**Background**

We supply finished toys to a large toy brand, which reopens our price every year. For its next range the brand wants a battery robot puppy for children from three years: it walks on four legs, barks, plays tunes and has lit eyes. The look is a rounded white puppy with coloured legs, loose ears and a dark face, in which the eyes appear as patterns of yellow dots.

**Goals**

- Walk forward on a hard, level floor at 45 mm/s or more, on legs that visibly step.
- Stand unaided wherever it stops.
- Let a child turn the head at least 15 degrees each way; it stays where it is put.
- Run 3 hours on one set of cells.
- Come to no harm when a child holds the legs while it walks.

**Constraints**

- Volume: 100,000 a year.
- Size: at most 210 x 140 x 230 mm (length, width, height), legs moving.
- Mass: at most 550 g with cells.
- Supply: 4.5 V from AA cells (IEC R6, up to 14.5 x 50.5 mm), 2 W on average. The cells are reached only with a tool, and the fastener stays with its cover.
- Strength, in line with EN 71-1 and ASTM F963: 90 N of pull on anything a child can grip, 70 N across a leg or ear, 50 N of leaning on back or face. Nothing may come off.
- Use: indoors, dry, dusty floors.
- Factory cost: at most 7 US dollars without cells, tooling apart.
- We have a toolroom, plastics moulding, presses, wire and spring work, printing, sewing, board assembly and packing. Motors, fasteners, electronic parts and bar stock come from local traders.

## Design

**What the brief asks of the structure**

The hard cases come from the child, not from walking. 70 N across a foot, 73 mm below a front hip, is 5.1 N m; 85 mm below a rear hip it is 6.0 N m. Walking takes about 0.02 N m at the crankshaft on average and 0.04 at peak, an estimate. So the drive can be small, but the hips must be strong.

**Design decisions**

1. **One motor moves all four legs.** A motor per leg would allow turns, but needs four motors, four gear trains and a larger driver. The brief asks only for forward walking, and the cost aim settles it. One crankshaft carries a crank at each end, half a turn apart.

2. **The front feet lift, the rear feet rock.**
   - If all four legs only rocked, each foot would need a one-way wheel to gain ground. Instead, each front leg rides on a crank pin 3 mm off centre and slides on a fixed pin 20 mm above the shaft. Its foot moves 2 x 3 x 93/20 = 28 mm along and 6 mm up.
   - A side rod from the same crank rocks the rear leg through an 18 mm arm: 2 x 3 x 85/18 = 28 mm, so front and rear strokes match.
   - The soles rise 5.5 degrees toward the heel and have a 140 mm rocker radius, so the weight changes diagonal as the feet reverse.

3. **Gears of 159:1 with a slip clutch.**
   - A size 130 motor gives 1.2 W at 9,500 rpm, or 1.2 mN m. One crown stage and three spur stages (10:30, 10:42, 10:42, 14:42) bring it to 60 rpm.
   - At 65% efficiency the shaft gets 1.2 x 159 x 0.65 = 124 mN m. The clutch slips at about 80, so the motor should keep turning when the legs are held.
   - A worm would save gears, but at 40% efficiency those 80 mN m would need 1.26 mN m, more than the motor's rating.
   - The motor lies lengthwise, which keeps the gearbox walls 21.2 mm apart over their outsides and leaves room for rods and hips.

4. **Hips sized for the child.**
   - Crank pin: acetal, 10.4 mm with a 4.2 mm core. 5,110 N mm / 107.5 mm³ = 47.5 MPa; acetal yields at about 65.
   - Crankshaft: steel hexagon, 5 mm across flats. At the crank's inner end 77% of that moment remains: 3,930 / 13 = 300 MPa, where C45 bears at least 340. The hexagon carries torque without a key or cross pin.
   - Guide pin: 4 mm steel through both gearbox halves. At the end of the swing it takes 70 x 73/20 = 255 N. Elsewhere the crank gives way and the clutch slips.
   - Side rod: 70 x 85/18 = 330 N. A flat acetal rod of 7 x 2.4 mm, 61 mm long, buckles at about 60 N; a 3 x 3 mm rib makes its middle seven times as stiff. It still relies on the crank and the rear arm to guide its ends.
   - Pull: a wall in the belly keeps each front carrier on its pin, and a shoulder behind the flank keeps each rear one.

5. **Hollow legs in two halves.** The ABS walls are 1.8 mm, and 1.5 in the boot. The inner half takes the carrier's flat-sided key. The outer half hides the hip screw under a cap cemented over 260 mm², good for about 500 N at 2 MPa. The bent rear legs get two dowels so that their halves cannot slide on each other. The TPE soles are trapped between the halves and need no glue.

6. **The trunk splits level, the head front to rear.** The belly holds cells, board, speaker and gearbox; the back closes it with four screws from below. The seam runs through the hip openings, so the assembled gearbox drops in from above. Shells are 2 mm ABS. Thicker walls would eat into the 550 g.

7. **Eyes from one LED each.** A matrix would need 54 LEDs and a driver. A black mask with 54 holes of 1.6 mm, a milky yellow plate behind it and one LED per eye give the same picture for less. A smoked visor in front hides the dots when they are off.

8. **Neck, ears and tail.**
   - The head turns on a 20 mm hollow collar, which also passes the eye leads. A felt washer, squeezed from 3 to 2.2 mm, holds the setting. Stops at 20 degrees protect the leads.
   - Each ear hangs on a pivot, with a second pin 14 mm away in a slot. 70 N at 55 mm down the ear puts 70 x 55/14 = 275 N on that pin's screw.
   - The tail is keyed to the back and held by an M3 screw and locking nut.

9. **The switch does not carry the motor current.** The rail peaks at 1.33 A (motor starting, bark and eyes), and a cheap slide switch is rated 0.5 A. It therefore only drives two MOSFETs, which also block reversed cells. A 1.1 A resettable fuse follows. The board's four sockets all differ, so plugs are not easily mixed up. A comb and forks keep the leads off rods and carriers.

**Making**

- At 100,000 a year every plastic piece is injection moulded, with 1.5 degrees of draft on trunk and head skins and 0.6 on most inner features.
- ABS: shells, legs, gearbox, neck, mask. Visor, ears and tail are of its clear grade, smoked.
- Acetal: gears, cranks, rods and carriers, which run greased on steel, ABS and each other without bought bearings.
- Polystyrene: the light guide. TPE: the soles. Felt: die cut.
- C45 steel: round pins cut from drawn wire, the crankshaft sawn from hexagon bar.
- Contacts are stamped and nickel-plated; springs are coiled. The two circuit boards are FR4.
- Bought: motor, speaker, switch, connectors, wire sleeve, nut and screws. Most screws share one 2.6 mm thread.

**Assembly and service**

1. Fit contacts, switch, speaker and board in the belly, leads already soldered.
2. Load the right gearbox half with axles, right crank, shaft, clutch, motor and gears; close it; add left crank, pins, rods and carriers.
3. Lower the gearbox into the belly and fix its one screw.
4. Build the head from the face backward, trapping collar and ears with the rear shell.
5. Fit tail and head to the back, plug in the eyes and close the trunk.
6. Close each leg round its sole, screw it to its carrier and cement the cap.
7. Insert three cells and close the door.

The user opens only the battery door. Four screws free the back for repairs, but the cemented caps mean a leg does not come off undamaged.

**Check against the brief**

- Size: met. 178 x 126 x 203 mm standing, about 190 long with a rear foot fully back, of 210 x 140 x 230 allowed.
- Mass: to be tested. A first estimate from similar toys was 390 g, but the walls add up to nearer 500 g with real cells.
- Speed: to be tested. 2 x 28 mm a turn at one turn a second is 56 mm/s without slip. The front feet visibly step, 6 mm high; the rear ones do not lift, which the brand has yet to judge.
- Standing wherever it stops: to be tested. Nothing parks the crank, so one front foot may be up to 6 mm off the floor; the centre of gravity must be worked out for that.
- Head: travel met, 20 degrees each way for the 15 asked; holding friction to be tested.
- Supply: 4.5 V met with three AA cells; at 15.1 mm pitch and 53.4 mm length the largest fit. Walking and eyes take about 0.28 x 4.5 = 1.3 W, sound apart. 2 W for 3 hours takes 2/4.5 x 3 = 1.3 Ah; to be tested.
- Held legs: to be tested. The slip torque depends on friction.
- Bark and tunes: open. The speaker is drawn; the voice chip's recordings are still to be made.
- Cells behind a tool, captive screw: met; its 2.6 mm thread cannot slip through the door's 2.4 mm hole.
- 50 N of leaning: to be tested.
- 90 N pulls and 70 N across legs and ears: to be tested. The notch at the crank pin's root may reach 75 MPa and the ear slot's corners 50 or more, where the plastic yields: the pin's 0.4 mm fillet must grow, which takes a wider crank disc under it, and the slot's flat must thicken. The side rod's rib stops short of both ends, so the rod may buckle if they are poorly guided; its buckling load must be worked out against 330 N. So must the flank's share at the rear hip, as the 4 mm axle alone would see 5,950/6.28 = 947 MPa.
- Dusty floors: to be tested. The gears are boxed in, but the front hips have 20 mm openings, which a felt ring on each carrier's sleeve could cover.
- Cost: not costed; parts and moulding are to be priced against the 7 dollars. The single motor, one LED per eye, moulded bearings and common screw serve it.
- Other weak spots: gear contact ratio is only about 1.24, less if the moulded centres come out wide. Drops have not been worked out and need testing.

design.py (build123d, millimetres) builds the pieces and their assembly, and ends with product, the parts list, where each made piece names the folder of its shop programs. Its other words: bodies: what moves as one, the first standing still; joins: how the copies of a body hold; joints: a tree, each at 0 in the pose drawn; holds_by: the pair that keeps a setting, or hand, or load; stops: copies that meet at the end of a range; loops: pins that close a linkage; couples: gears, screws, belts and cables; springs: their two ends; cables: drawn only; order: each copy with the way it comes from, and how far; show: about six seconds of the product at work; along: threaded on before the wire is fixed; yearly: how many are made in a year; spec: the ratings, loads, sizes and flows of such a product; turn: leaves its place by turning; drives: what moves each axis; balances: it walks, flies, swims or balances. Part 1 of 3:

FILE: design.py
"""A walking toy robot puppy with lit eyes. +x is forward, +y the dog's left, z up.

One motor turns a crankshaft through four gear stages and a slip clutch. Each crank carries a front leg, which
slides on a guide above it, and rocks the rear leg of its side through a rod. The head turns by hand; the ears swing.
"""

import functools
import math
from bisect import bisect

from build123d import *


FORE, LEFT, UP = Vector(1, 0, 0), Vector(0, 1, 0), Vector(0, 0, 1)
SIDES = (1, -1)  # left, right

# ---- Mouldings
SHELL, LEG_WALL, WALL, RIB, THIN_RIB = 2.0, 1.8, 2.0, 1.5, 1.2  # walls of trunk and head, of the legs, inside; ribs
DRAFT, SKIN_DRAFT = 0.6, 1.5  # the skin leans in from each seam
LIP_H, LIP_INSET, REBATE_INSET, REBATE_H = 1.5, 1.1, 1.05, 1.7  # the step joint of two shells
LINE_W, LINE_DEEP, PANEL_DEEP = 1.0, 0.4, 0.5  # sunk lines of head, back and legs; sunk panels of the legs
PILOT_D, CLEAR_D, BOSS_D, WELL_D, TUBE_D = 2.0, 2.9, 5.2, 5.6, 8.4  # round a 2.6 tapping screw
SCREW_D, SCREW_HEAD, WASHER, EAR_WASHER = 2.6, (4.9, 2.16), (7.6, 0.6), (10, 0.8)
SPIGOT, FLOOR = 1.5, 2.0  # a boss enters the other half's well tube, whose floor the screw clamps

# ---- Forms: the first tip, rows, the last tip. A row: its place along the form; from and to across it;
# the height of each of the two halves; how full each half's section is (55 an ellipse, 80 nearly square).
TRUNK = (-82,
         (-68, -28, 28, 32, 27, 68, 70),
         (-45, -32.5, 32.5, 36.5, 36, 68, 77),
         (-12, -33, 33, 32, 37, 68, 78),
         (25, -33, 33, 35, 37, 70, 77),
         (50, -30.5, 30.5, 32, 29, 69, 69),
         67)
HEAD = (-4,
        (4, -22, 22, 44, 22, 62, 56),
        (14, -32.5, 32.5, 55, 34, 60, 56),
        (28, -39.5, 39.5, 55, 43, 58, 56),
        (43, -42, 42, 48, 46, 65, 56),
        (61, -39, 39, 43, 43, 68, 56),
        (77, -26.5, 26.5, 32, 29, 62, 56),
        86.5)
FRONT_LIMB = (4,
              (20, -17, 10, 13, 12, 64, 66),
              (34, -22, 7, 14, 12, 64, 66),
              (50, -24, 12, 14.5, 12.5, 66, 70),
              (68, -23.5, 16.5, 15, 12.5, 66, 72),
              (83, -22, 18.5, 14.5, 12.5, 64, 74),
              99)
REAR_LIMB = (4,
             (20, -45.5, -21.5, 13, 11.5, 64, 66),
             (35, -46, -20, 14, 12, 64, 66),
             (49, -47, -13, 14.5, 12, 64, 66),
             (63, -36, 10, 15, 12.5, 64, 70),
             (81, -26.5, 22.5, 15, 12.5, 62, 72),
             (96, -24, 21.5, 14, 12, 62, 72),
             109.5)
BOOT = (-27.5,
        (-19.5, -3, 26, 14, 14, 68, 68),
        (-5.5, -3.5, 22.5, 16, 16, 66, 66),
        (11.5, -1.5, 20.5, 15, 15, 64, 64),
        23.5)
EAR = (-62.5,
       (-52.5, -26, 17.5, 8, 8, 68, 68),
       (-39.5, -29, 22, 9.5, 9.5, 68, 68),
       (-21.5, -24, 15.5, 9, 9, 68, 68),
       (-6.5, -17, 15.5, 7.5, 7.5, 68, 68),
       (3.5, -10.5, 12.5, 6, 6, 66, 66),
       8.5)
EAR_BOW = ((-62.5, -39.5, -21.5, -6.5, 3.5, 8.5), (46, 46.5, 45.5, 44, 41, 37.5))  # heights, and the rim's y there
TAIL = (-16,
        (0, -11, 12, 11, 11, 56, 56),
        (9, -17.5, 5, 11, 11, 56, 56),
        (19, -19, -1.5, 10, 10, 56, 56),
        (28, -18, -4, 8.5, 8.5, 56, 56),
        35.5)
NOSE = (-3.5, (-1.8, -4.5, 4.5, 2.4, 2.4, 60, 60), (1, -5.5, 5.5, 2.9, 2.9, 60, 60), 3.3)

# ---- Trunk; heights are from its seam
SEAM_Z = 85  # the level seam of belly and back
NECK_X, PLATFORM_Z, PLATFORM_D, PLATFORM_FLARE = 36, 30.5, 64, 75
THRUST_D, THRUST_H = 25, 0.5  # the ring on which the head turns
SADDLE, SADDLE_R = ((-53, 19), (-6, 24)), 9  # the line on the back: its rear and its front corner
CHEST_SCREW = (44, 26.3)
RUMP_SCREW = (-58, 23.5)
TRUNK_SCREWS = [(x, s * y) for x, y in (CHEST_SCREW, RUMP_SCREW) for s in SIDES]
VENT, VENT_D = (43, 18.6), 4
FLANK_Y = (27, 36)  # inside and outside the flank, at the hips
KEEPER_X, KEEPER_TOP, KEEPER_GAP = (15.5, 42), -1, 0.45  # a wall inside each flank keeps the front carrier on its crank pin
CRADLE_X, HOLD_DOWN_X = -16, 7  # ribs of belly and back that hold the gearbox
TAIL_AT, TAIL_LEAN = Vector(-66.5, 0, 30), 35
TAIL_WALL, TAIL_SCREW = 1.5, (-10, 18.5)
TAIL_KEY, TAIL_KEY_W = 6, 3  # the key ahead of the tail's nut
NUT_AF, NUT_H, NUT_COLLAR, M3_CLEAR = 5.5, 4, (5.2, 1.6), 3.3  # ISO 10511 M3 locking nut

# ---- Battery bay for three IEC R6 (AA) cells
CELL_D, CELL_L, CELL_PITCH, CELL_Z = 14.3, 50.3, 15.1, -21
BAY_X, BAY_L, BAY_W, BAY_TOP = -17, 55, 45.4, -13.6
BAY_REAR, BAY_FRONT, ROOF_Z = BAY_X - BAY_L / 2, BAY_X + BAY_L / 2, BAY_TOP + RIB
LEDGE_Z, DOOR_WALL, DOOR_GAP = -28.5, 1.5, 0.25
DOOR_REAR, DOOR_FRONT = BAY_REAR - 0.8, BAY_FRONT + 1.7
DOOR_SCREW_X, DOOR_LUG_D, DOOR_BOSS_H, DOOR_RIB_X, DIVIDER_H = -50, 11, 9, 12, 4.8
DOOR_TAB_Y, DOOR_TAB_W, DOOR_TAB_L, DOOR_TAB_Z = 6, 5, 2, -34.7
DOOR_HOLE_D, WAIST = 2.4, (1.9, 4.5)  # the door's screw is waisted, and stays in the door
STRIP, CONTACT_W, CONTACT_TOP, CONTACT_FOOT, CONTACT_SLOT = 0.3, 11, 7.3, CELL_Z - LEDGE_Z, 1.0
TAG_W, TAG_TOP, TAG_HOLE, TAG_HOLE_X, CONTACT_R = 3.4, 13, 1.6, 11.1, 0.6
TAG_SLOT = (2.8, 4.6)  # in the bay's roof; it passes the tag with its lead soldered on, and the lead's crimp of 1.5 x 2.1
DIMPLE_D, DIMPLE_H = 2.4, 1.0  # it meets a cell's plus, or centres the spring at its minus
CONTACT_PLAY, TOOTH, TOOTH_X, TOOTH_R = 0.3, 0.52, (-3, -0.5), 0.15  # two teeth grip the slot's ends while the glue sets
COIL_D, COIL_WIRE, COIL_FREE, COIL_TURNS = 5.5, 0.5, 5.2, 2  # 2.5 N on a cell of 49.2, 5.9 N on one of 50.5
COIL_L = BAY_L - 2 * STRIP - DIMPLE_H - CELL_L
COMB_X, COMB_Y, COMB_TOP, LEAD_D, LEAD_Z = 2, (-24.2, -13.5), -8.4, 1.1, -10  # a comb on the bay's roof keeps the leads under the rod
MINUS_LEAD_Y, SPEAKER_LEADS_Y = -16, -21.5
FORK_Y, FORK_TOP, FORK_L = -15, -16, 3  # a fork on the bay's front wall keeps the speaker's leads off the carrier

# ---- Switch, speaker and main board
SWITCH_X, SWITCH_Z, SWITCH_PITCH, SWITCH_TRAVEL, KNOB = -62, -23, 15, 3.2, 3  # SS-12F15 slide switch
SWITCH_PLATE, SWITCH_CASE, SWITCH_PIN = (5.7, 19.5, 0.4), (5.7, 10.6, 5.4), 3.5
SMALL_PILOT_D, SWITCH_POCKET, KNOB_L = 1.7, (7, 9.4), 11  # the knob stands 3 proud of the skin, where a fingertip slides it
SPEAKER_X, SPEAKER_Z, SPEAKER_D, SPEAKER_H, SOUND_HOLE_D, SOUND_RING = 29.8, -30, 27, 7.4, 2.5, 6
SPEAKER_TAG = (2.5, 10.5, 3.6)
BOARD_T, BOARD_X, BOARD_Z, BOARD_L, BOARD_W, BOARD_CORNER = 1.2, -61, -8, 27, 35, 5
BOARD_HOLES = [(9.5, s * 13.5) for s in SIDES]
PH = dict(pitch=2, ends=3.9, wide=4.5, high=6, top=8, row=0.55)  # JST PH socket: its length over the outer pins, its plug's top, its pins off the middle
ZH = dict(pitch=1.5, ends=3, wide=3.5, high=4.5, top=5.6, row=0.45)  # JST ZH
SOCKETS = {"supply": (PH, 4, -9, 6, 90), "motor": (PH, 2, 2.6, 13, 90),  # series, ways, x, y, turn; no two are alike
           "speaker": (PH, 3, 1, -13, 0), "eyes": (ZH, 2, -9.3, -8.2, 90)}
SOCKET_WALL, SOCKET_FLOOR, PLUG_GRIP = 0.55, 1.5, 0.06

# ---- Legs; x is from the hip, z from the floor
LEG_Y, BOOT_WALL = 47, 1.5
FRONT_HIP_X, FRONT_HIP_Z, REAR_HIP_X = 30, 73, -33
CAP_D, CAP_T, CAP_SEAT, POINTER = 16, 2, 13.3, 2.6
HIP_TUBE_D, HIP_WELL_D, HIP_DRAFT, CAP_SPIGOT = 11, 7, 2, 5  # round the hip's screw
HIP_SOCKET_WALL, HIP_RIB_L = 2.2, 32  # round the carrier's key, and the rib under it
KNEE_D, KNEE_TOP, PANEL_R = 15, 15.8, 3
THIGH_LINE_Y, THIGH_LINE_FOOT = 4.5, 60  # the line round the rear thigh is a step, which draws
BOOT_SCREW_Z = 12
DOWEL_D, DOWEL_L, DOWEL_CORE_D, DOWEL_DEEP = 4, 2.5, 1.7, 6.5  # they keep the halves of a bent leg from sliding on each other
# The soles rise toward the heel, so that each foot rolls on its toe and the weight changes diagonal as the feet reverse
SOLE_TILT, TREAD_R, TREAD_T = 5.5, 140, 1.7
TREAD_DROP = TREAD_R - (TREAD_R - BOOT_SCREW_Z) / math.cos(math.radians(SOLE_TILT))  # from the boot's screw
SOLE_DROP = TREAD_DROP - TREAD_T
PAD_TREAD, PAD_NECK, PAD_FLANGE_T, PAD_EYE_W, PAD_RING = (34, 12), (31, 9), 1.2, 5, 2.5

# ---- Linkage
THROW, GUIDE_RISE, ARM = 3, 20, 18  # front and rear feet have the same stroke, 28
CRANK = Vector(FRONT_HIP_X, 0, FRONT_HIP_Z + THROW - SEAM_Z)
GUIDE, REAR_AXLE = CRANK + UP * GUIDE_RISE, Vector(REAR_HIP_X, 0, 0)
HIP_SPAN = (REAR_AXLE - CRANK).length
ARM_LEAN = math.degrees(math.asin(ARM / HIP_SPAN) + math.asin(-CRANK.Z / HIP_SPAN))  # square to the rod
ARM_WAY = UP.rotate(Axis.Y, ARM_LEAN)
ROD_PIN = REAR_AXLE + ARM_WAY * ARM
ROD_L = (ROD_PIN - CRANK - ARM_WAY * THROW).length
PLAY = 0.2
# With 70 N sideways at a foot: 47 MPa in the crank pin, 35 in the carrier, 300 in the steel shaft.
# With 70 N fore or aft, at the end of the swing: 250 N on the guide pin, or 330 N in the rod.
HEX_AF, SHAFT_L, GRIP = 5, 31, 0.08  # the hexagon carries the torque; gear and cranks are shut in, and the grip only takes out play
JOURNAL_D, JOURNAL_PLAY, JOURNAL_Y, CRANK_HUB_D = 10, 0.1, 5.5, 12
HUB_Y, CHEEK_Y, ROD_Y, CARRIER_Y, ROD_T = 11.8, 14.3, 15.7, 18.5, 2.4
CHEEK_D, ROD_W, ROD_RING, ROD_RIB, ROD_RIB_ENDS = 16.2, 7, 2.3, (3, 3), (15, 7)
SHEAVE_D, CRANK_PIN_D, CRANK_PIN_END, CRANK_PIN_CORE, ROD_PIN_D = 13.8, 10.4, 32, 4.2, 5.6
STUB_D, KEY_AF, KEY_Y, KEY_PLAY, KEY_CORE_D, KEY_CORE_R = 13, 9.4, 34, 0.06, 2.6, 3.7
STUB_END = LEG_Y - FLOOR
CARRIER_T, CARRIER_W, CARRIER_DISC_D, SLEEVE_D = 2.5, 13, 26, 13.4  # front carrier
ROD_RELIEF_H, ROD_RELIEF_END, ROD_RAMP = CARRIER_T - 0.5, 21, 2  # where the rod's rib passes the keeper, it is lower than the carrier is thick
WINDOW_D = SLEEVE_D + 2 * THROW + 0.8
ARM_T, ARM_TIP_D, SHOULDER_Y, REAR_HUB_D, AXLE_HUB_D = 3.5, 10, 29.9, 16, 7.4  # rear carrier
REAR_AXLE_D, REAR_AXLE_L = 4, 55
GUIDE_D, GUIDE_L, GUIDE_BOSS_D, GUSSET = 4, 43, 8, (12, 6.5)  # a steel pin through both halves of the gearbox; a gusset's reach and height

LEGS = {
    "front": dict(limb=FRONT_LIMB, hip=FRONT_HIP_Z, knee=(-10.5, 51.5), boot=8.5, top_screw=(-2, 88), dowels=[], key=0, notch=28,
                  panel=[(25, 44.5), (1, 44.5), (1, 57), (-7, 63.5), (-32, 63.5), (-32, 54), (-12, 51.5), (-10.5, 42.5), (-6, 32), (0, 9), (25, 9)]),
    "rear": dict(limb=REAR_LIMB, hip=SEAM_Z, knee=(-28, 52), boot=-24, top_screw=(-1, 100), dowels=[(-43.5, 43), (-22.5, 43)], key=ARM_LEAN, notch=0,
                 panel=[(10, 50), (-17, 52.5), (-21, 63), (-12, 75), (-50, 80), (-56, 56), (-28, 52), (-31.5, 42), (-32.5, 28), (-26, 9), (10, 9)]),
}

# ---- Gearbox: four stages, 10:30, 10:42, 10:42 and 14:42, give 159:1
# With all play taken up the spur stages keep a contact ratio of 1.24, and 1.14 if their centres are moulded 0.05 wide.
MODULE, PRESSURE, SHIFT, OUTPUT_SHIFT, BACKLASH = 0.5, math.radians(20), 0.3, -0.2, 0.03
PINION, CROWN, WHEEL, LAST_PINION = 10, 30, 42, 14
LAST_RISE, TRAIN_RISE = 45, 30  # how steeply the line of centres climbs toward the tail
LAST_WAY, TRAIN_WAY = (-FORE.rotate(Axis.Y, a) for a in (LAST_RISE, TRAIN_RISE))
CLUTCH_AXLE = CRANK + LAST_WAY * MODULE * ((LAST_PINION + WHEEL) / 2 + SHIFT + OUTPUT_SHIFT)
MIDDLE_AXLE, CROWN_AXLE = (CLUTCH_AXLE + TRAIN_WAY * k * MODULE * (PINION + WHEEL) / 2 for k in (1, 2))
AXLES = (CROWN_AXLE, MIDDLE_AXLE, CLUTCH_AXLE)
AXLE_D, AXLE_L, AXLE_Y, AXLE_SEAT, GEAR_BORE, END_FLOAT = 2, 25, -13.6, 2.02, 2.1, 0.05
FACE_W, AXLE_CHAMFER = 2.5, 0.3
CROWN_TIP_Y, CROWN_ROOT_Y, CROWN_BACK_Y, CROWN_RADII = 2.15, 3.3, 4.6, (7.4, 8.6)
MIDDLE_WHEEL_Y, CLUTCH_WHEEL_Y, DOG_Y, DOG_BACK_Y, SPRING_Y, OUTPUT_Y = 5.2, 1.9, 0.9, -0.4, -5.6, -JOURNAL_Y
DOG_D, DOG_ROOT, DOGS, DOG_H, DOG_CREST, DOG_SPARE = 10, 2.7, 6, 0.9, 0.7, 0.45
SPRING_D, SPRING_WIRE, SPRING_L, SPRING_FREE, SPRING_COILS = 4.2, 0.5, 6, 7.5, 5  # 3.2 N with the dogs seated, 5.2 N as they slip
BOX_IN, BOX_WALL, BOX_BOSS_Y = 9, 1.6, 11.5
MIDDLE_HUB_Y = BOX_IN - 0.6  # the middle gear's hub ends short of the wall, which leaves room for its gate's vestige
BOX_OUT, BOX_REAR, BOX_FRONT, BOX_TOP, BOX_UNDER, BOX_BOTTOM = BOX_IN + BOX_WALL, -44, 43.3, 26, -6, -22.3
BOX_OUTLINE = [(BOX_REAR, BOX_TOP, 2.2), (12, BOX_TOP, 14), (BOX_FRONT, 14, 10), (BOX_FRONT, BOX_BOTTOM, 13),
               (25.3, BOX_BOTTOM, 13), (5.8, BOX_UNDER, 3), (BOX_REAR, BOX_UNDER, 3)]  # x, z, corner radius
BOX_SCREWS = [(36.5, 4.8), (21, 15.5), (-24, -0.3)]
BOX_LUG_X, BOX_LUG_Z, BOX_LUG_W, BOX_LUG_T = 46.6, -14, 8, 2.5
CLIP_X, CLIP_Y, CLIP_Z = (-27, 6), -12.8, 24  # two forks on the gearbox hold the eyes' leads clear of the linkage, and end short of the rod's end play
MOTOR_D, MOTOR_FLATS, MOTOR_L, MOTOR_NOSE, MOTOR_CAP, MOTOR_SHAFT = 20, 15, 25, (6.15, 1.6), (10, 2), (2, 9.5)  # size 130
MOTOR_AT, MOTOR_TAG_Z, MOTOR_TAG_L = CROWN_AXLE - FORE * 14.5, 7.3, 3.5
PINION_AT, PINION_L, MOTOR_RIBS = 4, 5, (5, 19)  # from the motor's face
PINION_GRIP = 0.05

# ---- Head; x is from the neck's axis, z from the head's underside
HEAD_Z, CHIN_DRAFT = SEAM_Z + PLATFORM_Z + THRUST_H, 0.8  # face and skull part at x = 0
HEAD_SCREWS = [(16, 0, 76), (24, 19, 16), (24, -19, 16)]  # where each well meets its boss
VISOR_END, VISOR_GAP, VISOR_BORDER, VISOR_TOP, CHEEK_Z = 8, 0.1, 1.3, 68.5, 27
BROW = [(15.5, 62), (17.5, 63.7), (27, 64.3), (34, VISOR_TOP)]  # the visor from the front: y, z
ARCH = [(31, CHEEK_Z), (28.5, 33.5), (22.5, 39), (0, 43.8)]
TEMPLE = [(VISOR_END, 43.5), (21, 38), (27, CHEEK_Z - 1)]  # its rear lower edge from the side: x, z
EYE_Y, EYE_Z, DOT_PITCH, DOT_D, DOT_TIP_D, DOT_TAPER = 15.5, 51, 2.5, 1.6, 1.2, 4
EYE_DOTS = (".#####.", "#######", "#..####", "#..####", ".#####.")  # seen from the front
DOTS = [(s * EYE_Y + (j - 3) * DOT_PITCH, EYE_Z + (2 - i) * DOT_PITCH)
        for s in SIDES for i, row in enumerate(EYE_DOTS) for j, dot in enumerate(row) if dot == "#"]
VISOR_T, MASK_FRONT, MASK_BACK, GUIDE_FRONT, GUIDE_BACK = 1.5, 1.55, 2.65, 2.7, 4.1  # depths under the skin
PUPILS = [(s * EYE_Y - 1.5 * DOT_PITCH, EYE_Z - DOT_PITCH / 2) for s in SIDES]
PEG_D, PEG_L = 2, 5  # behind each pupil a peg of the mask locates the light guide
VISOR_SEATS, SEAT_H, SEAT_L = [(0, 62), (21, 63.7), (-21, 63.7), (18, 40.6), (-18, 40.6)], 4.6, 8  # ribs in the window's edge: y, z
HOOK_Y, HOOK_X, HOOK_W, HOOK_T, HOOK_BARB = 9, 30, 4, 1.2, 0.65  # two hooks of the mask snap behind the brow, bent 1%
HOOK_Z = BROW[0][1] - VISOR_GAP
HOOD_W, HOOD_H, HOOD_WALL = 50, 14, 1.2
HOUSING_X, HOUSING_T, HOUSING_TAB_W, EYE_BOARD = 20, 1.5, 10, (65, 17)
VISOR_POST = (28.5, 53)  # y, z
HOUSING_BOSSES = [(s * y, z) for y, z in ((13, 69), (22, 31.5)) for s in SIDES]  # in brow and cheeks
EYE_BOARD_HOLES = [(s * VISOR_POST[0], VISOR_POST[1] - EYE_Z) for s in SIDES]
EYE_PADS = [(s * (EYE_Y + 4.5), 0) for s in SIDES]
NOSE_X, NOSE_Z, NOSE_SCREW_X = 53.6, 28, 48
EAR_Z, EAR_WALL, EAR_SWING = 60.5, 1.8, 15
EAR_PIVOT_D, EAR_SHOULDER_D, EAR_SEAT_Y, EAR_PAD_Y = 7, 9.2, 33.5, 40
EAR_PIN_R, EAR_PIN_LEAN, EAR_PIN_D = 14, 12, 5.2  # the pin under the pivot and a little behind it stops the swing, and holds the ear when it is lifted
# With 70 N outward at an ear's tip: 275 N on the pin's screw, 35 MPa in the spine, and 50 in the corners of the slot.
EAR_BOX_Z, EAR_BOX_WALL, EAR_FLAT_Y, EAR_FLAT_Z = (35, 66), 1.8, 37.6, 25  # what bears the washers of pivot and pin inside the head
EAR_TONGUE, EAR_TONGUE_Z = (2, 2), (33.5, 42)  # its length and thickness, and from where to where
EAR_RIB_T, EAR_CROSS_T, EAR_RIB_Y, EAR_SPINE = 2.6, 1.4, 42.5, (20, 46)  # the spine keeps its depth so far from the pivot, and runs out there
NECK_D, NECK_WALL, WIRE_WAY, NECK_SCREW_R, NECK_TURN = 20, 2.4, 8, 6.6, 20
NECK_SCREWS = [(FORE * NECK_SCREW_R).rotate(Axis.Z, a) for a in (60, 180, 300)]  # the leads leave between the front two
FLANGE, FLANGE_Z = (24, 26, 2.8), SHELL + 0.2
FELT_T, FELT_D, FELT_GAP, NECK_PLATE_D, NECK_PLATE_T, NECK_RECESS = 3, 27, 2.2, 28, 3, 0.5  # the felt is drawn as cut, and is squeezed 27%
NECK_PLATE_TOP = -THRUST_H - SHELL - FELT_GAP
NECK_TAB_R, NECK_TAB_W, NECK_STOP_L = 18.5, 4, 6


# ======== Curved skins and drafted features

def spline(knots, values):
    """The natural cubic spline through the values, as a function."""
    n, steps = len(knots), [b - a for a, b in zip(knots, knots[1:])]
    bends, carry = [0.0] * n, [0.0] * n
    for i in range(1, n - 1):
        kink = 6 * ((values[i + 1] - values[i]) / steps[i] - (values[i] - values[i - 1]) / steps[i - 1])
        pivot = 2 * (steps[i - 1] + steps[i]) - steps[i - 1] * carry[i - 1]
        carry[i], bends[i] = steps[i] / pivot, (kink - steps[i - 1] * bends[i - 1]) / pivot
    for i in range(n - 2, 0, -1):
        bends[i] -= carry[i] * bends[i + 1]

    def at(t):
        i = min(max(bisect(knots, t) - 1, 0), n - 2)
        b = (t - knots[i]) / steps[i]
        a = 1 - b
        return a * values[i] + b * values[i + 1] + ((a**3 - a) * bends[i] + (b**3 - b) * bends[i + 1]) * steps[i] ** 2 / 6

    return at


def slope(degrees):
    return math.tan(math.radians(degrees))


@functools.cache
def surface(form, side):
    """A point of one half of a form: t runs from tip to tip (0 to pi), s from rim to rim (-1 to 1). It leans in from the rim."""
    first, *rows, last = form
    middle, reach, lean = (first + last) / 2, (last - first) / 2, slope(SKIN_DRAFT)
    places = [math.acos((middle - r[0]) / reach) for r in rows]
    columns = zip(*[((r[1] + r[2]) / 2, (r[2] - r[1]) / 2 / math.sin(t), r[3 + (side < 0)] / math.sin(t), r[5 + (side < 0)] / 100)
                    for r, t in zip(rows, places)])
    centre, wide, high, full = (spline([0, *places, math.pi], [c[0], *c, c[-1]]) for c in columns)

    def point(t, s):
        k, f = 1 - abs(s), full(t)
        b1, b2, b3 = 3 * k * (1 - k) ** 2, 3 * k * k * (1 - k), k**3
        z, across = high(t) * math.sin(t) * (f * b1 + b2 + b3), math.copysign(1 - b3 - (1 - f) * b2, s)
        return Vector(middle - (reach - lean * z) * math.cos(t), centre(t) + across * (wide(t) * math.sin(t) - lean * z), side * z)

    return point


def crown_height(form, side, along, across):
    """How far the skin stands above the parting plane at that place."""
    t, s = math.acos((form[0] + form[-1] - 2 * along) / (form[-1] - form[0])), 0.0
    for k in range(1, 14):
        s += math.copysign(0.5**k, across - surface(form, side)(t, s).Y)
    return abs(surface(form, side)(t, s).Z)


def loft_half(form, side, inset, plane, warp=None):
    """One half of a form as a solid on the plane, its skin moved in by inset. warp(x, z) bows it off the plane."""
    point, step, tip, rows, spots = surface(form, side), 1e-4, 0.03, 28, 14

    def skin(t, s):
        normal = (point(t + step, s) - point(t - step, s)).cross(point(t, min(s + step, 1)) - point(t, max(s - step, -1)))
        return point(t, s) - normal.normalized() * (side * inset)

    def section(i):
        t = tip + (math.pi - 2 * tip) * i / rows
        points = [skin(t, s) for s in (-1, -0.99, *(2 * j / spots - 1 for j in range(1, spots)), 0.99, 1)]
        sag, end = (points[0].Z, points[-1].Z), skin(t, 0).X
        points = [Vector(end if i in (0, rows) else p.X, p.Y, p.Z - sag[2 * j >= len(points)] * (j < 2 or j > spots)) for j, p in enumerate(points)]
        points = [plane.from_local_coords(Vector(p.X, p.Y, warp(p.X, p.Z) if warp else p.Z)) for p in points]
        ways = [(points[1] - points[0]) * 100, (points[-1] - points[-2]) * 100]
        return Wire([Edge.make_spline([points[0], *points[2:-2], points[-1]], ways, parameters=[2 * j / spots for j in range(spots + 1)], scale=False)])

    crown = Shell.make_loft([section(i) for i in range(rows + 1)]).face()
    *tips, one, other = crown.edges().sort_by(SortBy.LENGTH)
    chords = [Edge.make_line(e @ 0, e @ 1) for e in tips]
    if warp:
        base = Face.make_surface_from_curves(one, other if ((one @ 0) - (other @ 0)).length < 5 else other.reversed())
    else:
        base = Face(Wire([one, chords[0], other, chords[1]]))
    return Solid(Shell([crown, base, *(Face(Wire([e, c])) for e, c in zip(tips, chords))]))


UPRIGHT = Plane((0, 0, 0), x_dir=UP, z_dir=LEFT)  # forms that run upward and part between left and right
FACING = Plane((0, 0, 0), x_dir=UP, z_dir=FORE)  # forms that run upward and part between front and rear


def above(solid, origin, normal):
    return solid.split(Plane(origin, z_dir=normal), Keep.TOP)


def rim(solid, normal):
    """The flat face on which a half body stands."""
    return solid.faces().filter_by(Plane((0, 0, 0), z_dir=normal)).sort_by(SortBy.AREA)[-1]


def post(start, way, d, length, draft=DRAFT):
    """A round boss or hole, d across at its start, that widens by the draft along its way."""
    plane = Plane(start, z_dir=way)
    return Solid.make_cone(d / 2, d / 2 + length * slope(draft), length, plane) if draft else Solid.make_cylinder(d / 2, length, plane)


def pin(start, way, d, length):
    return post(start, way, d, length, 0)


def lead_in(mouth, way, d, size=0.3):
    """The chamfer at the mouth of a hole that goes in along way."""
    return post(Vector(mouth) + way * (size + 0.1), -way, d - 0.2, size + 0.1, 45)


def block(xs, ys, zs, way=None, draft=DRAFT):
    """A rib or pocket between those limits; with a way, it widens by the draft along it."""
    low, high = (Vector(*(pick(v) for v in (xs, ys, zs))) for pick in (min, max))
    if way is None:
        return Solid.make_box(*(high - low), Plane(low))
    length = abs((high - low).dot(way))
    root, grow = Plane((low + high) / 2 + way * length / 2, z_dir=-way), 2 * length * slope(draft)
    face = Face.make_rect(*(abs((high - low).dot(v)) + grow for v in (root.x_dir, root.y_dir)), root)
    return Solid.extrude_taper(face, -way * length, draft)


def span(middle, size):
    return middle - size / 2, middle + size / 2


def flipped(points):
    return [(-across, up) for across, up in points]


def screw_well(tip, way, length):
    """A well tube that takes the spigot of a boss at tip, and runs out along way."""
    return post(Vector(tip) - way * SPIGOT, way, TUBE_D, length)


def well_holes(tip, way, length):
    tip = Vector(tip)
    return [post(tip, -way, BOSS_D + PLAY, SPIGOT + 0.5, 5), screw_way(tip, way), post(tip + way * FLOOR, way, WELL_D, length)]


def screw_way(tip, way):
    return pin(Vector(tip) - way * 0.1, way, CLEAR_D, FLOOR + 0.2)


def pilot(mouth, way, depth, d=PILOT_D):
    """The drafted hole in which a tapping screw forms its thread."""
    return post(mouth, way, d + 0.1, depth, -DRAFT) + lead_in(mouth, way, d + 0.1)


def bore(mouth, way, depth, d, land=None):
    """A hole for an axle. With a land, only that much of its far end is straight, and the rest has draft."""
    drafted = 0 if land is None else depth - land
    wide = d + 2 * drafted * slope(DRAFT)
    corners = [(r, 0, z) for r, z in dict.fromkeys([(0, 0), (0, depth), (d / 2, depth), (d / 2, max(drafted, 0.3)), (wide / 2, 0.3), (wide / 2 + 0.3, 0)])]
    return Plane(mouth, z_dir=way) * Solid.revolve(Face(Wire.make_polygon(corners)), 360, Axis.Z)


def mirrored(piece):
    with BuildPart() as other:
        add(piece)
        mirror(about=Plane.XZ, mode=Mode.REPLACE)
    return other.part


# ======== Trunk

TAIL_WAY = UP.rotate(Axis.Y, -TAIL_LEAN)


@functools.cache
def belly_body(inset=0.0):
    return loft_half(TRUNK, -1, inset, Plane.XY)


@functools.cache
def back_body(inset=0.0):
    """The back, with a flat under the head and a flat under the tail."""
    dome = loft_half(TRUNK, 1, inset, Plane.XY) - post((NECK_X, 0, PLATFORM_Z - inset), UP, PLATFORM_D, 10, PLATFORM_FLARE)
    return above(dome.solid(), TAIL_AT - TAIL_WAY * inset, -TAIL_WAY)


def door_plan(grow):
    """The door's outline on the ledge, as a prism that widens downward."""
    with BuildPart() as prism:
        with BuildSketch(Plane.XY.offset(LEDGE_Z - 12)):
            wide = 2 * (grow + 12 * slope(2))
            with Locations(((DOOR_REAR + DOOR_FRONT) / 2, 0)):
                RectangleRounded(DOOR_FRONT - DOOR_REAR + wide, BAY_W + wide, 1.5 + wide / 2)
            with Locations((DOOR_SCREW_X + 5, 0)):
                SlotCenterToCenter(10, DOOR_LUG_D + wide)
        extrude(amount=12, taper=2)
    return prism.part


def contact_seats():
    """Each contact's end of the bay (1 front, -1 rear), its y and its width."""
    return [seat for end in SIDES for seat in ((end, -end * CELL_PITCH, CONTACT_W), (end, end * CELL_PITCH / 2, CONTACT_W + CELL_PITCH))]


def hip_notches():
    """Where the carriers pass the flanks: a window in keeper and flank for each cranked front sleeve, a bearing for each rear stub."""
    notches = []
    for s in SIDES:
        ys = [s * y for y in FLANK_Y]
        notches.append(front_window(s) + block(span(CRANK.X, WINDOW_D), (s * CARRIER_Y, ys[1]), (CRANK.Z, LIP_H + 1), UP))
        notches.append(rear_bearing(s) + block(span(REAR_HIP_X, REAR_HUB_D + 2), ys, (0, LIP_H + 1)))
    return notches


def front_window(s):
    return pin(CRANK + LEFT * s * CARRIER_Y, LEFT * s, WINDOW_D, FLANK_Y[1] - CARRIER_Y)


def rear_bearing(s):
    return pin(REAR_AXLE + LEFT * s * FLANK_Y[0], LEFT * s, STUB_D + 3 * PLAY, FLANK_Y[1] - FLANK_Y[0])


def keeper(s):
    """The wall on which the disc of a front carrier bears when its leg is pulled, and the rib that ties it to the flank."""
    y, heights = CARRIER_Y + CARRIER_T + KEEPER_GAP, (KEEPER_TOP, -36)
    return [block(KEEPER_X, (s * y, s * (y + THIN_RIB)), heights, -UP),
            block(span(KEEPER_X[0] + 2, THIN_RIB), (s * (y + 0.6), s * FLANK_Y[1]), (KEEPER_TOP - 0.5, heights[1]), -UP)]


def belly_openings():
    """What passes through the belly from below."""
    holes = [door_plan(DOOR_GAP), pilot((DOOR_SCREW_X, 0, LEDGE_Z), UP, DOOR_BOSS_H + 1)]
    holes += [screw_way((x, y, -SPIGOT), -UP) for x, y in TRUNK_SCREWS]
    holes += [post((VENT[0], s * VENT[1], -22), -UP, VENT_D, 12) for s in SIDES]
    holes += [post((SPEAKER_X + p.X, p.Y, SPEAKER_Z - 1), -UP, SOUND_HOLE_D, 9)
              for p in [Vector(), *(FORE.rotate(Axis.Z, 60 * k) * SOUND_RING for k in range(6))]]
    holes.append(block(span(SWITCH_X, KNOB + 0.8), span(0, KNOB + SWITCH_TRAVEL + 0.8), (SWITCH_Z - RIB - 0.1, SWITCH_Z + 0.1)))
    for end in SIDES:
        x = BAY_X + end * BAY_L / 2
        holes.append(block((x, x - end * TAG_SLOT[0]), span(-end * CELL_PITCH, TAG_SLOT[1]), (BAY_TOP - 0.1, ROOF_Z + 0.1)))
    return holes


def make_belly():
    deep, down = -42, -UP
    with BuildPart() as belly:
        add(belly_body())
        with BuildPart(mode=Mode.SUBTRACT):  # the room, less all that stands in it
            add(belly_body(SHELL))
            add([
                block((BAY_REAR - 2.6, BAY_FRONT + RIB), span(0, BAY_W + 2 * RIB + 0.4), (ROOF_Z, deep), down),
                post((DOOR_SCREW_X, 0, LEDGE_Z + RIB), down, DOOR_LUG_D + 2 * RIB + 0.8, 14),
                post((DOOR_SCREW_X, 0, LEDGE_Z + DOOR_BOSS_H), down, BOSS_D + 1.2, DOOR_BOSS_H),
                block(span(SWITCH_X, SWITCH_POCKET[0] + 2 * RIB), span(0, SWITCH_POCKET[1] + 2 * RIB), (SWITCH_Z, deep), down),
                *(post((SWITCH_X, s * SWITCH_PITCH / 2, SWITCH_Z), down, 4.6, 14) for s in SIDES),
                *(post((BOARD_X + x, y, BOARD_Z), down, BOSS_D, 30) for x, y in BOARD_HOLES),
                block(span(BOARD_X - BOARD_L / 2 - 1, 5), span(0, THIN_RIB), (BOARD_Z, deep), down),
                *(screw_well((x, y, -SPIGOT - 0.5), down, 38) for x, y in TRUNK_SCREWS),
                post((SPEAKER_X, 0, SPEAKER_Z + 2), down, SPEAKER_D + 3, 12) - post((SPEAKER_X, 0, deep), UP, SPEAKER_D - 2.6, 16),
                post((BOX_LUG_X, 0, BOX_LUG_Z), down, BOSS_D, 22),
                block(span(CRADLE_X, THIN_RIB), span(0, 2 * BOX_OUT + 7), (-1, ROOF_Z - 0.5), down),
                block(span(COMB_X, THIN_RIB), COMB_Y, (COMB_TOP, ROOF_Z - 0.5), down),
                *(block((BAY_FRONT + 1, BAY_FRONT + RIB + FORK_L), span(FORK_Y + s * (LEAD_D + 0.55), 1), (FORK_TOP, deep), down) for s in SIDES),
                *(rib for s in SIDES for rib in keeper(s)),
            ], mode=Mode.SUBTRACT)
        extrude(rim(belly_body(LIP_INSET), UP) - rim(belly_body(SHELL), UP), amount=LIP_H, dir=UP)
        with BuildPart(mode=Mode.SUBTRACT):  # the bay, less its dividers and the pillars that hold the contacts
            add(block((BAY_REAR, BAY_FRONT), span(0, BAY_W), (BAY_TOP, LEDGE_Z - 0.5), down))
            add([block((BAY_REAR - 1, BAY_FRONT + 1), span(s * CELL_PITCH / 2, THIN_RIB), (BAY_TOP - DIVIDER_H, BAY_TOP + 1), UP) for s in SIDES], mode=Mode.SUBTRACT)
            add([block(span(BAY_X + end * BAY_L / 2, 4), span(0, BAY_W + 2), (LEDGE_Z - 1, BAY_TOP + 1), UP) for end in SIDES], mode=Mode.SUBTRACT)
            for end, y, wide in contact_seats():
                x = BAY_X + end * BAY_L / 2
                add(block((x, x - end * CONTACT_SLOT), span(y, wide + 0.1), (BAY_TOP, LEDGE_Z - 0.5), down))
                add(block((x - end * 0.5, x - end * 3), span(y, wide - 3), (BAY_TOP, LEDGE_Z - 0.5), down))
        add(belly_openings() + hip_notches(), mode=Mode.SUBTRACT)
        add([
            *(hole for x, y in TRUNK_SCREWS for hole in well_holes((x, y, -SPIGOT), down, 36)),
            block(span(SWITCH_X, SWITCH_POCKET[0]), span(0, SWITCH_POCKET[1]), (SWITCH_Z - RIB, deep), down),
            *(pilot((SWITCH_X, s * SWITCH_PITCH / 2, SWITCH_Z), down, 5.4, SMALL_PILOT_D) for s in SIDES),
            *(pilot((BOARD_X + x, y, BOARD_Z), down, crown_height(TRUNK, -1, BOARD_X + x, y) + BOARD_Z - WALL) for x, y in BOARD_HOLES),
            post((SPEAKER_X, 0, SPEAKER_Z), UP, SPEAKER_D + PLAY, 2.1, 1),
            pilot((BOX_LUG_X, 0, BOX_LUG_Z), down, crown_height(TRUNK, -1, BOX_LUG_X, 0) + BOX_LUG_Z - WALL - 0.5),
            block(span(CRADLE_X, 3), span(0, 2 * BOX_OUT + PLAY), (BOX_UNDER, 0), UP, 3),
            *(block(span(COMB_X, 3), span(y, leads * LEAD_D + 0.05), (LEAD_Z - LEAD_D, COMB_TOP + 1), UP) for y, leads in ((MINUS_LEAD_Y, 1), (SPEAKER_LEADS_Y, 2))),
        ], mode=Mode.SUBTRACT)
    return belly.part


def back_openings():
    """The neck's bearing, and the slots for the tail's screw and key."""
    screw, key = (TAIL_AT - TAIL_WAY * SHELL / 2 + TAIL_WAY.rotate(Axis.Y, 90) * along for along in (0, TAIL_KEY + 1))
    return [pin((NECK_X, 0, PLATFORM_Z - SHELL - 0.1), UP, NECK_D + 2 * PLAY, SHELL + THRUST_H + 0.2),
            block(span(screw.X, 3.9), span(0, M3_CLEAR), span(screw.Z, 6)),
            block(span(key.X, 3), span(0, TAIL_KEY_W + PLAY), span(key.Z, 6))]


def back_notches():
    return [notch(s) for s in SIDES for notch in (front_window, rear_bearing)]


def make_back():
    tab_top = HEAD_Z - SEAM_Z + NECK_PLATE_TOP
    with BuildPart() as back:
        add(back_body())
        with BuildPart(mode=Mode.SUBTRACT):  # the saddle
            with BuildSketch(Plane.XY.offset(20)) as saddle:
                Polygon(*((x, -y) for x, y in SADDLE), *reversed(SADDLE), align=None)
                fillet(saddle.vertices(), SADDLE_R)
                offset(amount=-LINE_W, mode=Mode.SUBTRACT)
            extrude(amount=20)
            add(loft_half(TRUNK, 1, LINE_DEEP, Plane.XY), mode=Mode.SUBTRACT)
        with BuildPart(mode=Mode.SUBTRACT):  # the room, less all that stands in it
            add(back_body(SHELL))
            extrude(rim(back_body(REBATE_INSET), UP), amount=REBATE_H, dir=UP)
            add([post((x, y, -SPIGOT), UP, BOSS_D, 34) for x, y in TRUNK_SCREWS], mode=Mode.SUBTRACT)
            add([block(span(x, 1.3), span(0, 2 * BOX_OUT), (BOX_TOP + 0.1, 36), UP) for x in (CRADLE_X, HOLD_DOWN_X)], mode=Mode.SUBTRACT)
            for s in SIDES:  # the neck's stops
                stop = block((-s * NECK_TAB_W / 2, -s * (NECK_TAB_W / 2 + NECK_STOP_L)), (NECK_TAB_R - 2.5, NECK_TAB_R), (tab_top - NECK_PLATE_T, PLATFORM_Z))
                add(Pos(NECK_X, 0, 0) * Rot(0, 0, s * NECK_TURN) * stop, mode=Mode.SUBTRACT)
        add([post((x, y, -SPIGOT), UP, BOSS_D, SPIGOT) for x, y in TRUNK_SCREWS])
        add(pin((NECK_X, 0, PLATFORM_Z), UP, THRUST_D, THRUST_H))
        add([pilot((x, y, -SPIGOT), UP, min(crown_height(TRUNK, 1, x, y + math.copysign(1, y)) - WALL, 22)) for x, y in TRUNK_SCREWS], mode=Mode.SUBTRACT)
        add(back_openings() + back_notches(), mode=Mode.SUBTRACT)
    return back.part


def door_screw_way():
    return pin((DOOR_SCREW_X, 0, LEDGE_Z + 0.1), -UP, DOOR_HOLE_D, FLOOR + 0.2)


def make_battery_door():
    down = -UP
    with BuildPart() as door:
        add(door_plan(0))
        add(belly_body(), mode=Mode.INTERSECT)
        with BuildPart(mode=Mode.SUBTRACT):  # the room, less the ribs under contacts and cells and the screw's boss
            add(belly_body(DOOR_WALL))
            add([block((BAY_FRONT - 0.5, DOOR_FRONT + 1), span(0, BAY_W + 4), (LEDGE_Z + 1, -42), down),
                 block((BAY_REAR - 0.2, BAY_REAR + 1.1), span(0, BAY_W + 4), (LEDGE_Z + 1, -42), down),
                 *(block(span(BAY_X + s * DOOR_RIB_X, 1), span(0, BAY_W + 4), (LEDGE_Z + 1, -42), down) for s in SIDES),
                 post((DOOR_SCREW_X, 0, LEDGE_Z + 1), down, TUBE_D, 14)], mode=Mode.SUBTRACT)
        add([block((DOOR_FRONT - 1, DOOR_FRONT + DOOR_TAB_L), span(s * DOOR_TAB_Y, DOOR_TAB_W), (DOOR_TAB_Z, DOOR_TAB_Z + RIB)) for s in SIDES])
        add([door_screw_way(), post((DOOR_SCREW_X, 0, LEDGE_Z - FLOOR), down, WELL_D, 10)], mode=Mode.SUBTRACT)
    return door.part


def contact_outline(cells):
    """A contact's corners and their radii, x upward from the cells' axis; a single contact has a solder tag."""
    half = (CONTACT_W + (cells - 1) * CELL_PITCH) / 2 - CONTACT_PLAY
    tooth = [(TOOTH_X[0], half, TOOTH_R), (TOOTH_X[0], half + TOOTH, TOOTH_R), (TOOTH_X[1], half, CONTACT_R)]
    tag = [(CONTACT_TOP, TAG_W / 2, CONTACT_R), (TAG_TOP, TAG_W / 2, CONTACT_R)] * (cells == 1)
    side = [(-CONTACT_FOOT, half, CONTACT_R), *tooth, (CONTACT_TOP, half, CONTACT_R), *tag]
    return [(x, -y, radius) for x, y, radius in side] + side[::-1]


def dimple_places(cells):
    return [(k - (cells - 1) / 2) * CELL_PITCH for k in range(cells)]


def contact(cells):
    with BuildPart() as strip:
        with BuildSketch() as plate:
            Polygon(*(corner[:2] for corner in contact_outline(cells)), align=None)
            for x, y, radius in contact_outline(cells):
                fillet(plate.vertices().sort_by_distance((x, y, 0))[0], radius)
            with Locations((TAG_HOLE_X if cells == 1 else 0, 0)):
                Circle(TAG_HOLE / 2, mode=Mode.SUBTRACT)
        extrude(amount=STRIP)
        for z, mode in ((STRIP, Mode.ADD), (0, Mode.SUBTRACT)):
            add([post((0, y, z + DIMPLE_H), -UP, DIMPLE_D, DIMPLE_H, 45) for y in dimple_places(cells)], mode=mode)
    return strip.part


def coil(d, wire, length):
    """A coil spring at its fitted length."""
    with BuildPart() as spring:
        with BuildSketch():
            Circle(d / 2)
            Circle(d / 2 - wire, mode=Mode.SUBTRACT)
        extrude(amount=length)
    return spring.part


def make_cell_spring():
    return coil(COIL_D, COIL_WIRE, COIL_L)


def make_single_contact():
    return contact(1)


def make_double_contact():
    return contact(2)


def make_main_board():
    with BuildPart() as board:
        with BuildSketch() as outline:
            Rectangle(BOARD_L, BOARD_W)
            chamfer(outline.vertices().group_by(Axis.X)[0], BOARD_CORNER)
            with Locations(*BOARD_HOLES):
                Circle(CLEAR_D / 2, mode=Mode.SUBTRACT)
        extrude(amount=BOARD_T)
    return board.part


# ======== Tail; its origin is the middle of its seat

TAIL_SEAT = Plane((0, 0, 0), x_dir=TAIL_WAY.rotate(Axis.Y, 90), z_dir=TAIL_WAY)
TAIL_BOSS = Vector(TAIL_SCREW[0], SPIGOT, TAIL_SCREW[1])


def tail_body(side, inset):
    return above(loft_half(TAIL, side, inset, UPRIGHT), TAIL_WAY * inset, TAIL_WAY - LEFT * side * slope(CHIN_DRAFT))


def tail_screw_way():
    return TAIL_SEAT * pin((0, 0, -1), UP, M3_CLEAR, 9.5)


def tail_half(side):
    pocket = (TAIL_WALL, TAIL_WALL + NUT_H + PLAY)
    with BuildPart() as half:
        add(tail_body(side, 0))
        with BuildPart(mode=Mode.SUBTRACT):  # the room, less the cage of the nut and the cross boss
            add(tail_body(side, TAIL_WALL))
            cage = block(span(0, NUT_AF + PLAY + 2.4), (-side, side * 12), (0, pocket[1] + 1.2), LEFT * side)
            cage -= block(span(0, NUT_AF + PLAY), (-2 * side, side * 13), (0.5, pocket[1]), -LEFT * side)
            add([TAIL_SEAT * cage, TAIL_SEAT * block(span(0, 1.1), (side * 3.3, side * 12), (0, pocket[1] + 0.5), LEFT * side)], mode=Mode.SUBTRACT)
            add(screw_well(TAIL_BOSS, LEFT, 14) if side > 0 else post(TAIL_BOSS, -LEFT, BOSS_D, 14), mode=Mode.SUBTRACT)
        add(TAIL_SEAT * block((TAIL_KEY, TAIL_KEY + RIB), (0, side * TAIL_KEY_W / 2), (0.5, -RIB)))
        add(tail_screw_way(), mode=Mode.SUBTRACT)
        if side > 0:
            add(well_holes(TAIL_BOSS, LEFT, 10), mode=Mode.SUBTRACT)
        else:
            add(post(TAIL_BOSS, -LEFT, BOSS_D, SPIGOT))
            add(pilot(TAIL_BOSS, -LEFT, SPIGOT + crown_height(TAIL, side, TAIL_BOSS.Z, TAIL_BOSS.X) - TAIL_WALL), mode=Mode.SUBTRACT)
    return half.part


def make_tail_left():
    return tail_half(1)


def make_tail_right():
    return tail_half(-1)


# ======== Head

@functools.cache
def head_body(side, inset=0.0):
    """The front (1) or rear (-1) half of the head, flat underneath."""
    return above(loft_half(HEAD, side, inset, FACING), (0, 0, inset), UP.rotate(Axis.Y, -side * CHIN_DRAFT))


def outset(points, amount):
    """The corners of a clockwise outline, moved out by that much."""
    corners = [Vector(p) for p in points]
    normals = [UP.cross(b - a).normalized() for a, b in zip(corners, corners[1:] + corners[:1])]
    return [tuple(p + (normals[k - 1] + normals[k]) * amount / (1 + normals[k - 1].dot(normals[k])))[:2] for k, p in enumerate(corners)]


@functools.cache
def visor_window(grow=0.0):
    """The visor's outline, from the front and from the side, as a solid that opens forward."""
    far, reach = 60, 50
    left = [*BROW, (reach, VISOR_TOP), (reach, CHEEK_Z), *ARCH]
    with BuildPart() as window:
        for x in (0, far):
            p = outset(left + flipped(left[-2::-1]), grow + (x - far / 2) * slope(1))
            with BuildSketch(Plane.YZ.offset(x)):
                with BuildLine():
                    Polyline(*flipped(p[1::-1]), *p[:2])
                    for half in (list, flipped):
                        ThreePointArc(*half(p[1:4]))
                        Polyline(*half(p[3:7]))
                        ThreePointArc(*half(p[6:9]))
                    ThreePointArc(*p[8:11])
                make_face()
        loft(ruled=True)
        p = outset([*TEMPLE[::-1], (VISOR_END, 75), (far + 5, 75), (far + 5, 20), (TEMPLE[-1][0], 20)], grow)
        with BuildSketch(Plane.XZ):
            with BuildLine():
                ThreePointArc(*p[:3])
                Polyline(*p[2:], p[0])
            make_face()
        extrude(amount=reach + 5, both=True, mode=Mode.INTERSECT)
    return window.part


def ear_slot(s):
    """The slot in which an ear's pin swings; it widens toward the seam."""
    rear, front = ((-UP * EAR_PIN_R).rotate(Axis.Y, EAR_PIN_LEAN + k * EAR_SWING) for k in SIDES)
    r = EAR_PIN_D / 2 + 0.1
    left, right, low, high = rear.X - r, front.X + r, -EAR_PIN_R - r - 0.1, rear.Z + r + 0.1
    with BuildSketch(Plane.XZ) as outline:
        Polygon((left, low), (0, low + left * slope(DRAFT)), (right, low), (right, high), (0, high - left * slope(DRAFT)), (left, high), align=None)
        fillet([v for v in outline.vertices() if abs(v.X) > 1], EAR_PIN_D / 2)
    return Solid.extrude(Pos(0, s * (EAR_FLAT_Y - 1), EAR_Z) * outline.sketch.face(), LEFT * s * 8)


def head_notches():
    """The bearings of neck and ears, and the slots that stop the ears; each is half in either shell."""
    pivots = [pin((0, s * (EAR_SEAT_Y - 0.5), EAR_Z), LEFT * s, EAR_PIVOT_D + 0.3, EAR_PAD_Y - EAR_SEAT_Y + 1) for s in SIDES]
    return [pin((0, 0, -1), UP, NECK_D + PLAY, SHELL + 1.5), *pivots, *map(ear_slot, SIDES)]


def ear_tongues(grow=0.0):
    """Under each slot a tongue of the skull laps behind the face, so that both shells bear the pin's pull."""
    (length, thick), (low, high) = EAR_TONGUE, EAR_TONGUE_Z
    return [block((0, length + grow), (s * (EAR_FLAT_Y - grow), s * (EAR_FLAT_Y + thick + grow / 2)), (low - grow, high + grow)) for s in SIDES]

def ear_box(side, s):
    """The thick flat on which the pin's washer slides, and the pivot's inner cheek with its two ribs. In the face they end at the visor."""
    way, xs, ties = FORE * side, (-side * 0.1, VISOR_END + 1 if side > 0 else -28), [EAR_Z + k * (EAR_PIVOT_D + RIB + 0.4) / 2 for k in SIDES]
    box = [block((xs[0], side * 28), (s * EAR_FLAT_Y, s * 44), (EAR_FLAT_Z, ties[1]), way),
           block(xs, (s * EAR_SEAT_Y, s * (EAR_SEAT_Y + EAR_BOX_WALL)), (ties[1] - RIB / 2 - 0.2, EAR_BOX_Z[1]), way),
           *(block(xs, (s * (EAR_SEAT_Y + 0.5), s * 44), span(z, RIB), way) for z in ties)]
    return box + [block((VISOR_END - RIB, xs[1]), (s * (EAR_SEAT_Y + 0.5), s * 44), ties)] * (side > 0)


def head_half(side, standing):
    """A shell of the head with its ear pads, the rails for the neck's flange, and the bosses that stand in it."""
    way, top, edge = FORE * side, FLANGE_Z + FLANGE[2] + 0.25, FLANGE[1] / 2 + 0.25
    rail = (REBATE_H, 50) if side > 0 else (0.1, -50)
    with BuildPart() as shell:
        add(head_body(side))
        add([block(span(0, 20), (s * EAR_PAD_Y, s * 44), span(EAR_Z, EAR_SHOULDER_D + 1)) for s in SIDES], mode=Mode.SUBTRACT)
        add([post((0, s * EAR_PAD_Y, EAR_Z), -LEFT * s, EAR_SHOULDER_D, 5, 35) & block((0, side * 9), (s * 30, s * 45), span(EAR_Z, 18)) for s in SIDES])
        with BuildPart(mode=Mode.SUBTRACT):
            add(head_body(side, SHELL))
            for s in SIDES:
                add([block(rail, (s * edge, s * (edge + WALL)), (0, top + RIB), way),
                     block(rail, (s * (edge - 2), s * (edge + 0.5)), (top, top + RIB + 0.1), way), *ear_box(side, s)], mode=Mode.SUBTRACT)
            add(standing, mode=Mode.SUBTRACT)
        if side > 0:
            rebate = rim(head_body(side, REBATE_INSET), FORE) - block((-1, 1), span(0, 100), (EAR_BOX_Z[0] - 0.5, EAR_BOX_Z[1] + 0.5))
            extrude(rebate.faces(), amount=REBATE_H, dir=way, mode=Mode.SUBTRACT)
    return shell.part


def face_normal(y, z):
    left, right, over, under = (crown_height(HEAD, 1, z + up, y + out) for out, up in ((0.5, 0), (-0.5, 0), (0, 0.5), (0, -0.5)))
    return Vector(1, right - left, under - over).normalized()


def under_skin(y, z, depth):
    """The point of the face that lies so deep under the skin."""
    return Vector(crown_height(HEAD, 1, z, y) - depth / face_normal(y, z).X, y, z)


def visor_seats():
    """The ribs on which mask and visor rest."""
    return [block((under_skin(y, z, 0).X - SEAT_L, 55), span(y, RIB), span(z, SEAT_H), FORE) for y, z in VISOR_SEATS]


@functools.cache
def visor_opening():
    """The window, less the room round and behind its seats."""
    return visor_window() - [block((1, 55), span(y, RIB + 2), span(z, SEAT_H + 2)) & head_body(1, GUIDE_FRONT) for y, z in VISOR_SEATS]


def nose_plan(grow):
    """The nose's outline as a prism that stands on its seat."""
    outline = rim(loft_half(NOSE, 1, -grow, FACING), FORE)
    return Solid.extrude(Pos(NOSE_X, 0, NOSE_Z) * outline, FORE * 4)


def nose_hole():
    return post((NOSE_SCREW_X - 0.1, 0, NOSE_Z), FORE, BOSS_D + 0.1, NOSE_X - NOSE_SCREW_X + 0.2)


def make_face_shell():
    bosses = [*map(Vector, HEAD_SCREWS), *(Vector(HOUSING_X + HOUSING_T, y, z) for y, z in HOUSING_BOSSES)]
    catches = [block((HOOK_X + 0.15, 50), span(s * HOOK_Y, HOOK_W + 2), (HOOK_Z - 0.5, HOOK_Z + RIB), FORE) for s in SIDES]
    with BuildPart() as face:
        add(head_half(1, [*(post(at, FORE, BOSS_D, 30) for at in bosses), post((NOSE_SCREW_X, 0, NOSE_Z), FORE, 8, 10),
                          pin((NOSE_X - RIB, 0, NOSE_Z), FORE, 14, 5), *visor_seats(), *catches]))
        add(visor_window(VISOR_BORDER) - head_body(1, LINE_DEEP), mode=Mode.SUBTRACT)
        add(visor_opening(), mode=Mode.SUBTRACT)
        add([nose_plan(0.15), nose_hole(), *head_notches(), *ear_tongues(0.1)], mode=Mode.SUBTRACT)
        add([pilot(at, FORE, min(crown_height(HEAD, 1, at.Z, at.Y) - at.X - 3.2, 22)) for at in bosses], mode=Mode.SUBTRACT)
    return face.part


def make_skull_shell():
    with BuildPart() as skull:
        add(head_half(-1, [screw_well(at, -FORE, 70) for at in HEAD_SCREWS]))
        lip = rim(head_body(-1, LIP_INSET), FORE) - rim(head_body(-1, SHELL), FORE)
        extrude((lip - block((-1, 1), span(0, 100), (EAR_BOX_Z[0] - 0.8, EAR_BOX_Z[1] + 0.8))).faces(), amount=LIP_H, dir=FORE)
        add([screw_well(at, -FORE, at[0] + SPIGOT) for at in HEAD_SCREWS] + ear_tongues())
        add([hole for at in HEAD_SCREWS for hole in well_holes(at, -FORE, 70)] + head_notches(), mode=Mode.SUBTRACT)
    return skull.part


def visor_posts():
    return [Vector(HOUSING_X + HOUSING_T, s * VISOR_POST[0], VISOR_POST[1]) for s in SIDES]


def hook_ways():
    """The room ahead of each barb, through which the mould forms its catch."""
    return [block((HOOK_X, 55), span(s * HOOK_Y, HOOK_W + 0.4), (HOOK_Z, HOOK_Z + 2), FORE) for s in SIDES]


def visor_blank(front):
    return visor_window(-VISOR_GAP) & head_body(1, front)


def make_visor():
    """One smooth smoked window, cemented to the mask round its rim."""
    with BuildPart() as visor:
        add(visor_blank(0))
        add(head_body(1, VISOR_T), mode=Mode.SUBTRACT)
    return visor.part


def make_dot_mask():
    """The visor's black lining, which lets light out only at the dots. It snaps in at the brow, and two posts take the screws of the eye board."""
    tip, under = HOOK_X - 2.5, HOOK_Z - HOOK_T
    hook = [(tip, under + 0.1), (45, under - 0.1), (45, HOOK_Z + HOOK_BARB), (HOOK_X - 0.5, HOOK_Z + HOOK_BARB), (tip, HOOK_Z - 0.2)]
    with BuildPart() as mask:
        add(visor_blank(MASK_FRONT))
        with BuildPart(mode=Mode.SUBTRACT):
            add(head_body(1, MASK_BACK))
            add([*(post(at, FORE, BOSS_D, 20) for at in visor_posts()),
                 *(post(under_skin(y, z, MASK_BACK) - FORE * PEG_L, FORE, PEG_D - 0.5, PEG_L + 2, 3) for y, z in PUPILS)], mode=Mode.SUBTRACT)
        with BuildPart():
            with BuildSketch(*(Plane.XZ.offset(s * HOOK_Y) for s in SIDES)):
                Polygon(*hook, align=None)
            extrude(amount=HOOK_W / 2, both=True)
            add(head_body(1, (MASK_FRONT + MASK_BACK) / 2), mode=Mode.INTERSECT)
        add(hook_ways() + [pilot(at, FORE, under_skin(at.Y, at.Z, MASK_BACK + 0.7).X - at.X) for at in visor_posts()], mode=Mode.SUBTRACT)
        add([pin((30, y, z), FORE, DOT_D, 20) for y, z in DOTS], mode=Mode.SUBTRACT)
    return mask.part


def make_light_guide():
    """A milky yellow plate behind the mask, with a low cone in each dot. It drops over the mask's pegs, which enter well before the cones do."""
    cones = []
    with BuildPart() as guide:
        add(block((25, 55), span(0, HOOD_W), span(EYE_Z, HOOD_H)))
        add(head_body(1, GUIDE_FRONT), mode=Mode.INTERSECT)
        for y, z in DOTS:
            tip = under_skin(y, z, MASK_FRONT + 0.1)
            cones.append(above(post(tip + FORE / 2, -FORE, DOT_TIP_D, 2.8, DOT_TAPER), tip, -face_normal(y, z)))
        add(cones)
        add(head_body(1, GUIDE_BACK), mode=Mode.SUBTRACT)
        add([pin((25, y, z), FORE, PEG_D + PLAY, 30) for y, z in PUPILS], mode=Mode.SUBTRACT)
    return guide.part


def eye_windows():
    return [block(span(HOUSING_X + HOUSING_T / 2, HOUSING_T + 0.2), span(s * (EYE_Y - 0.5), 14.6), span(EYE_Z, 8.6)) for s in SIDES]
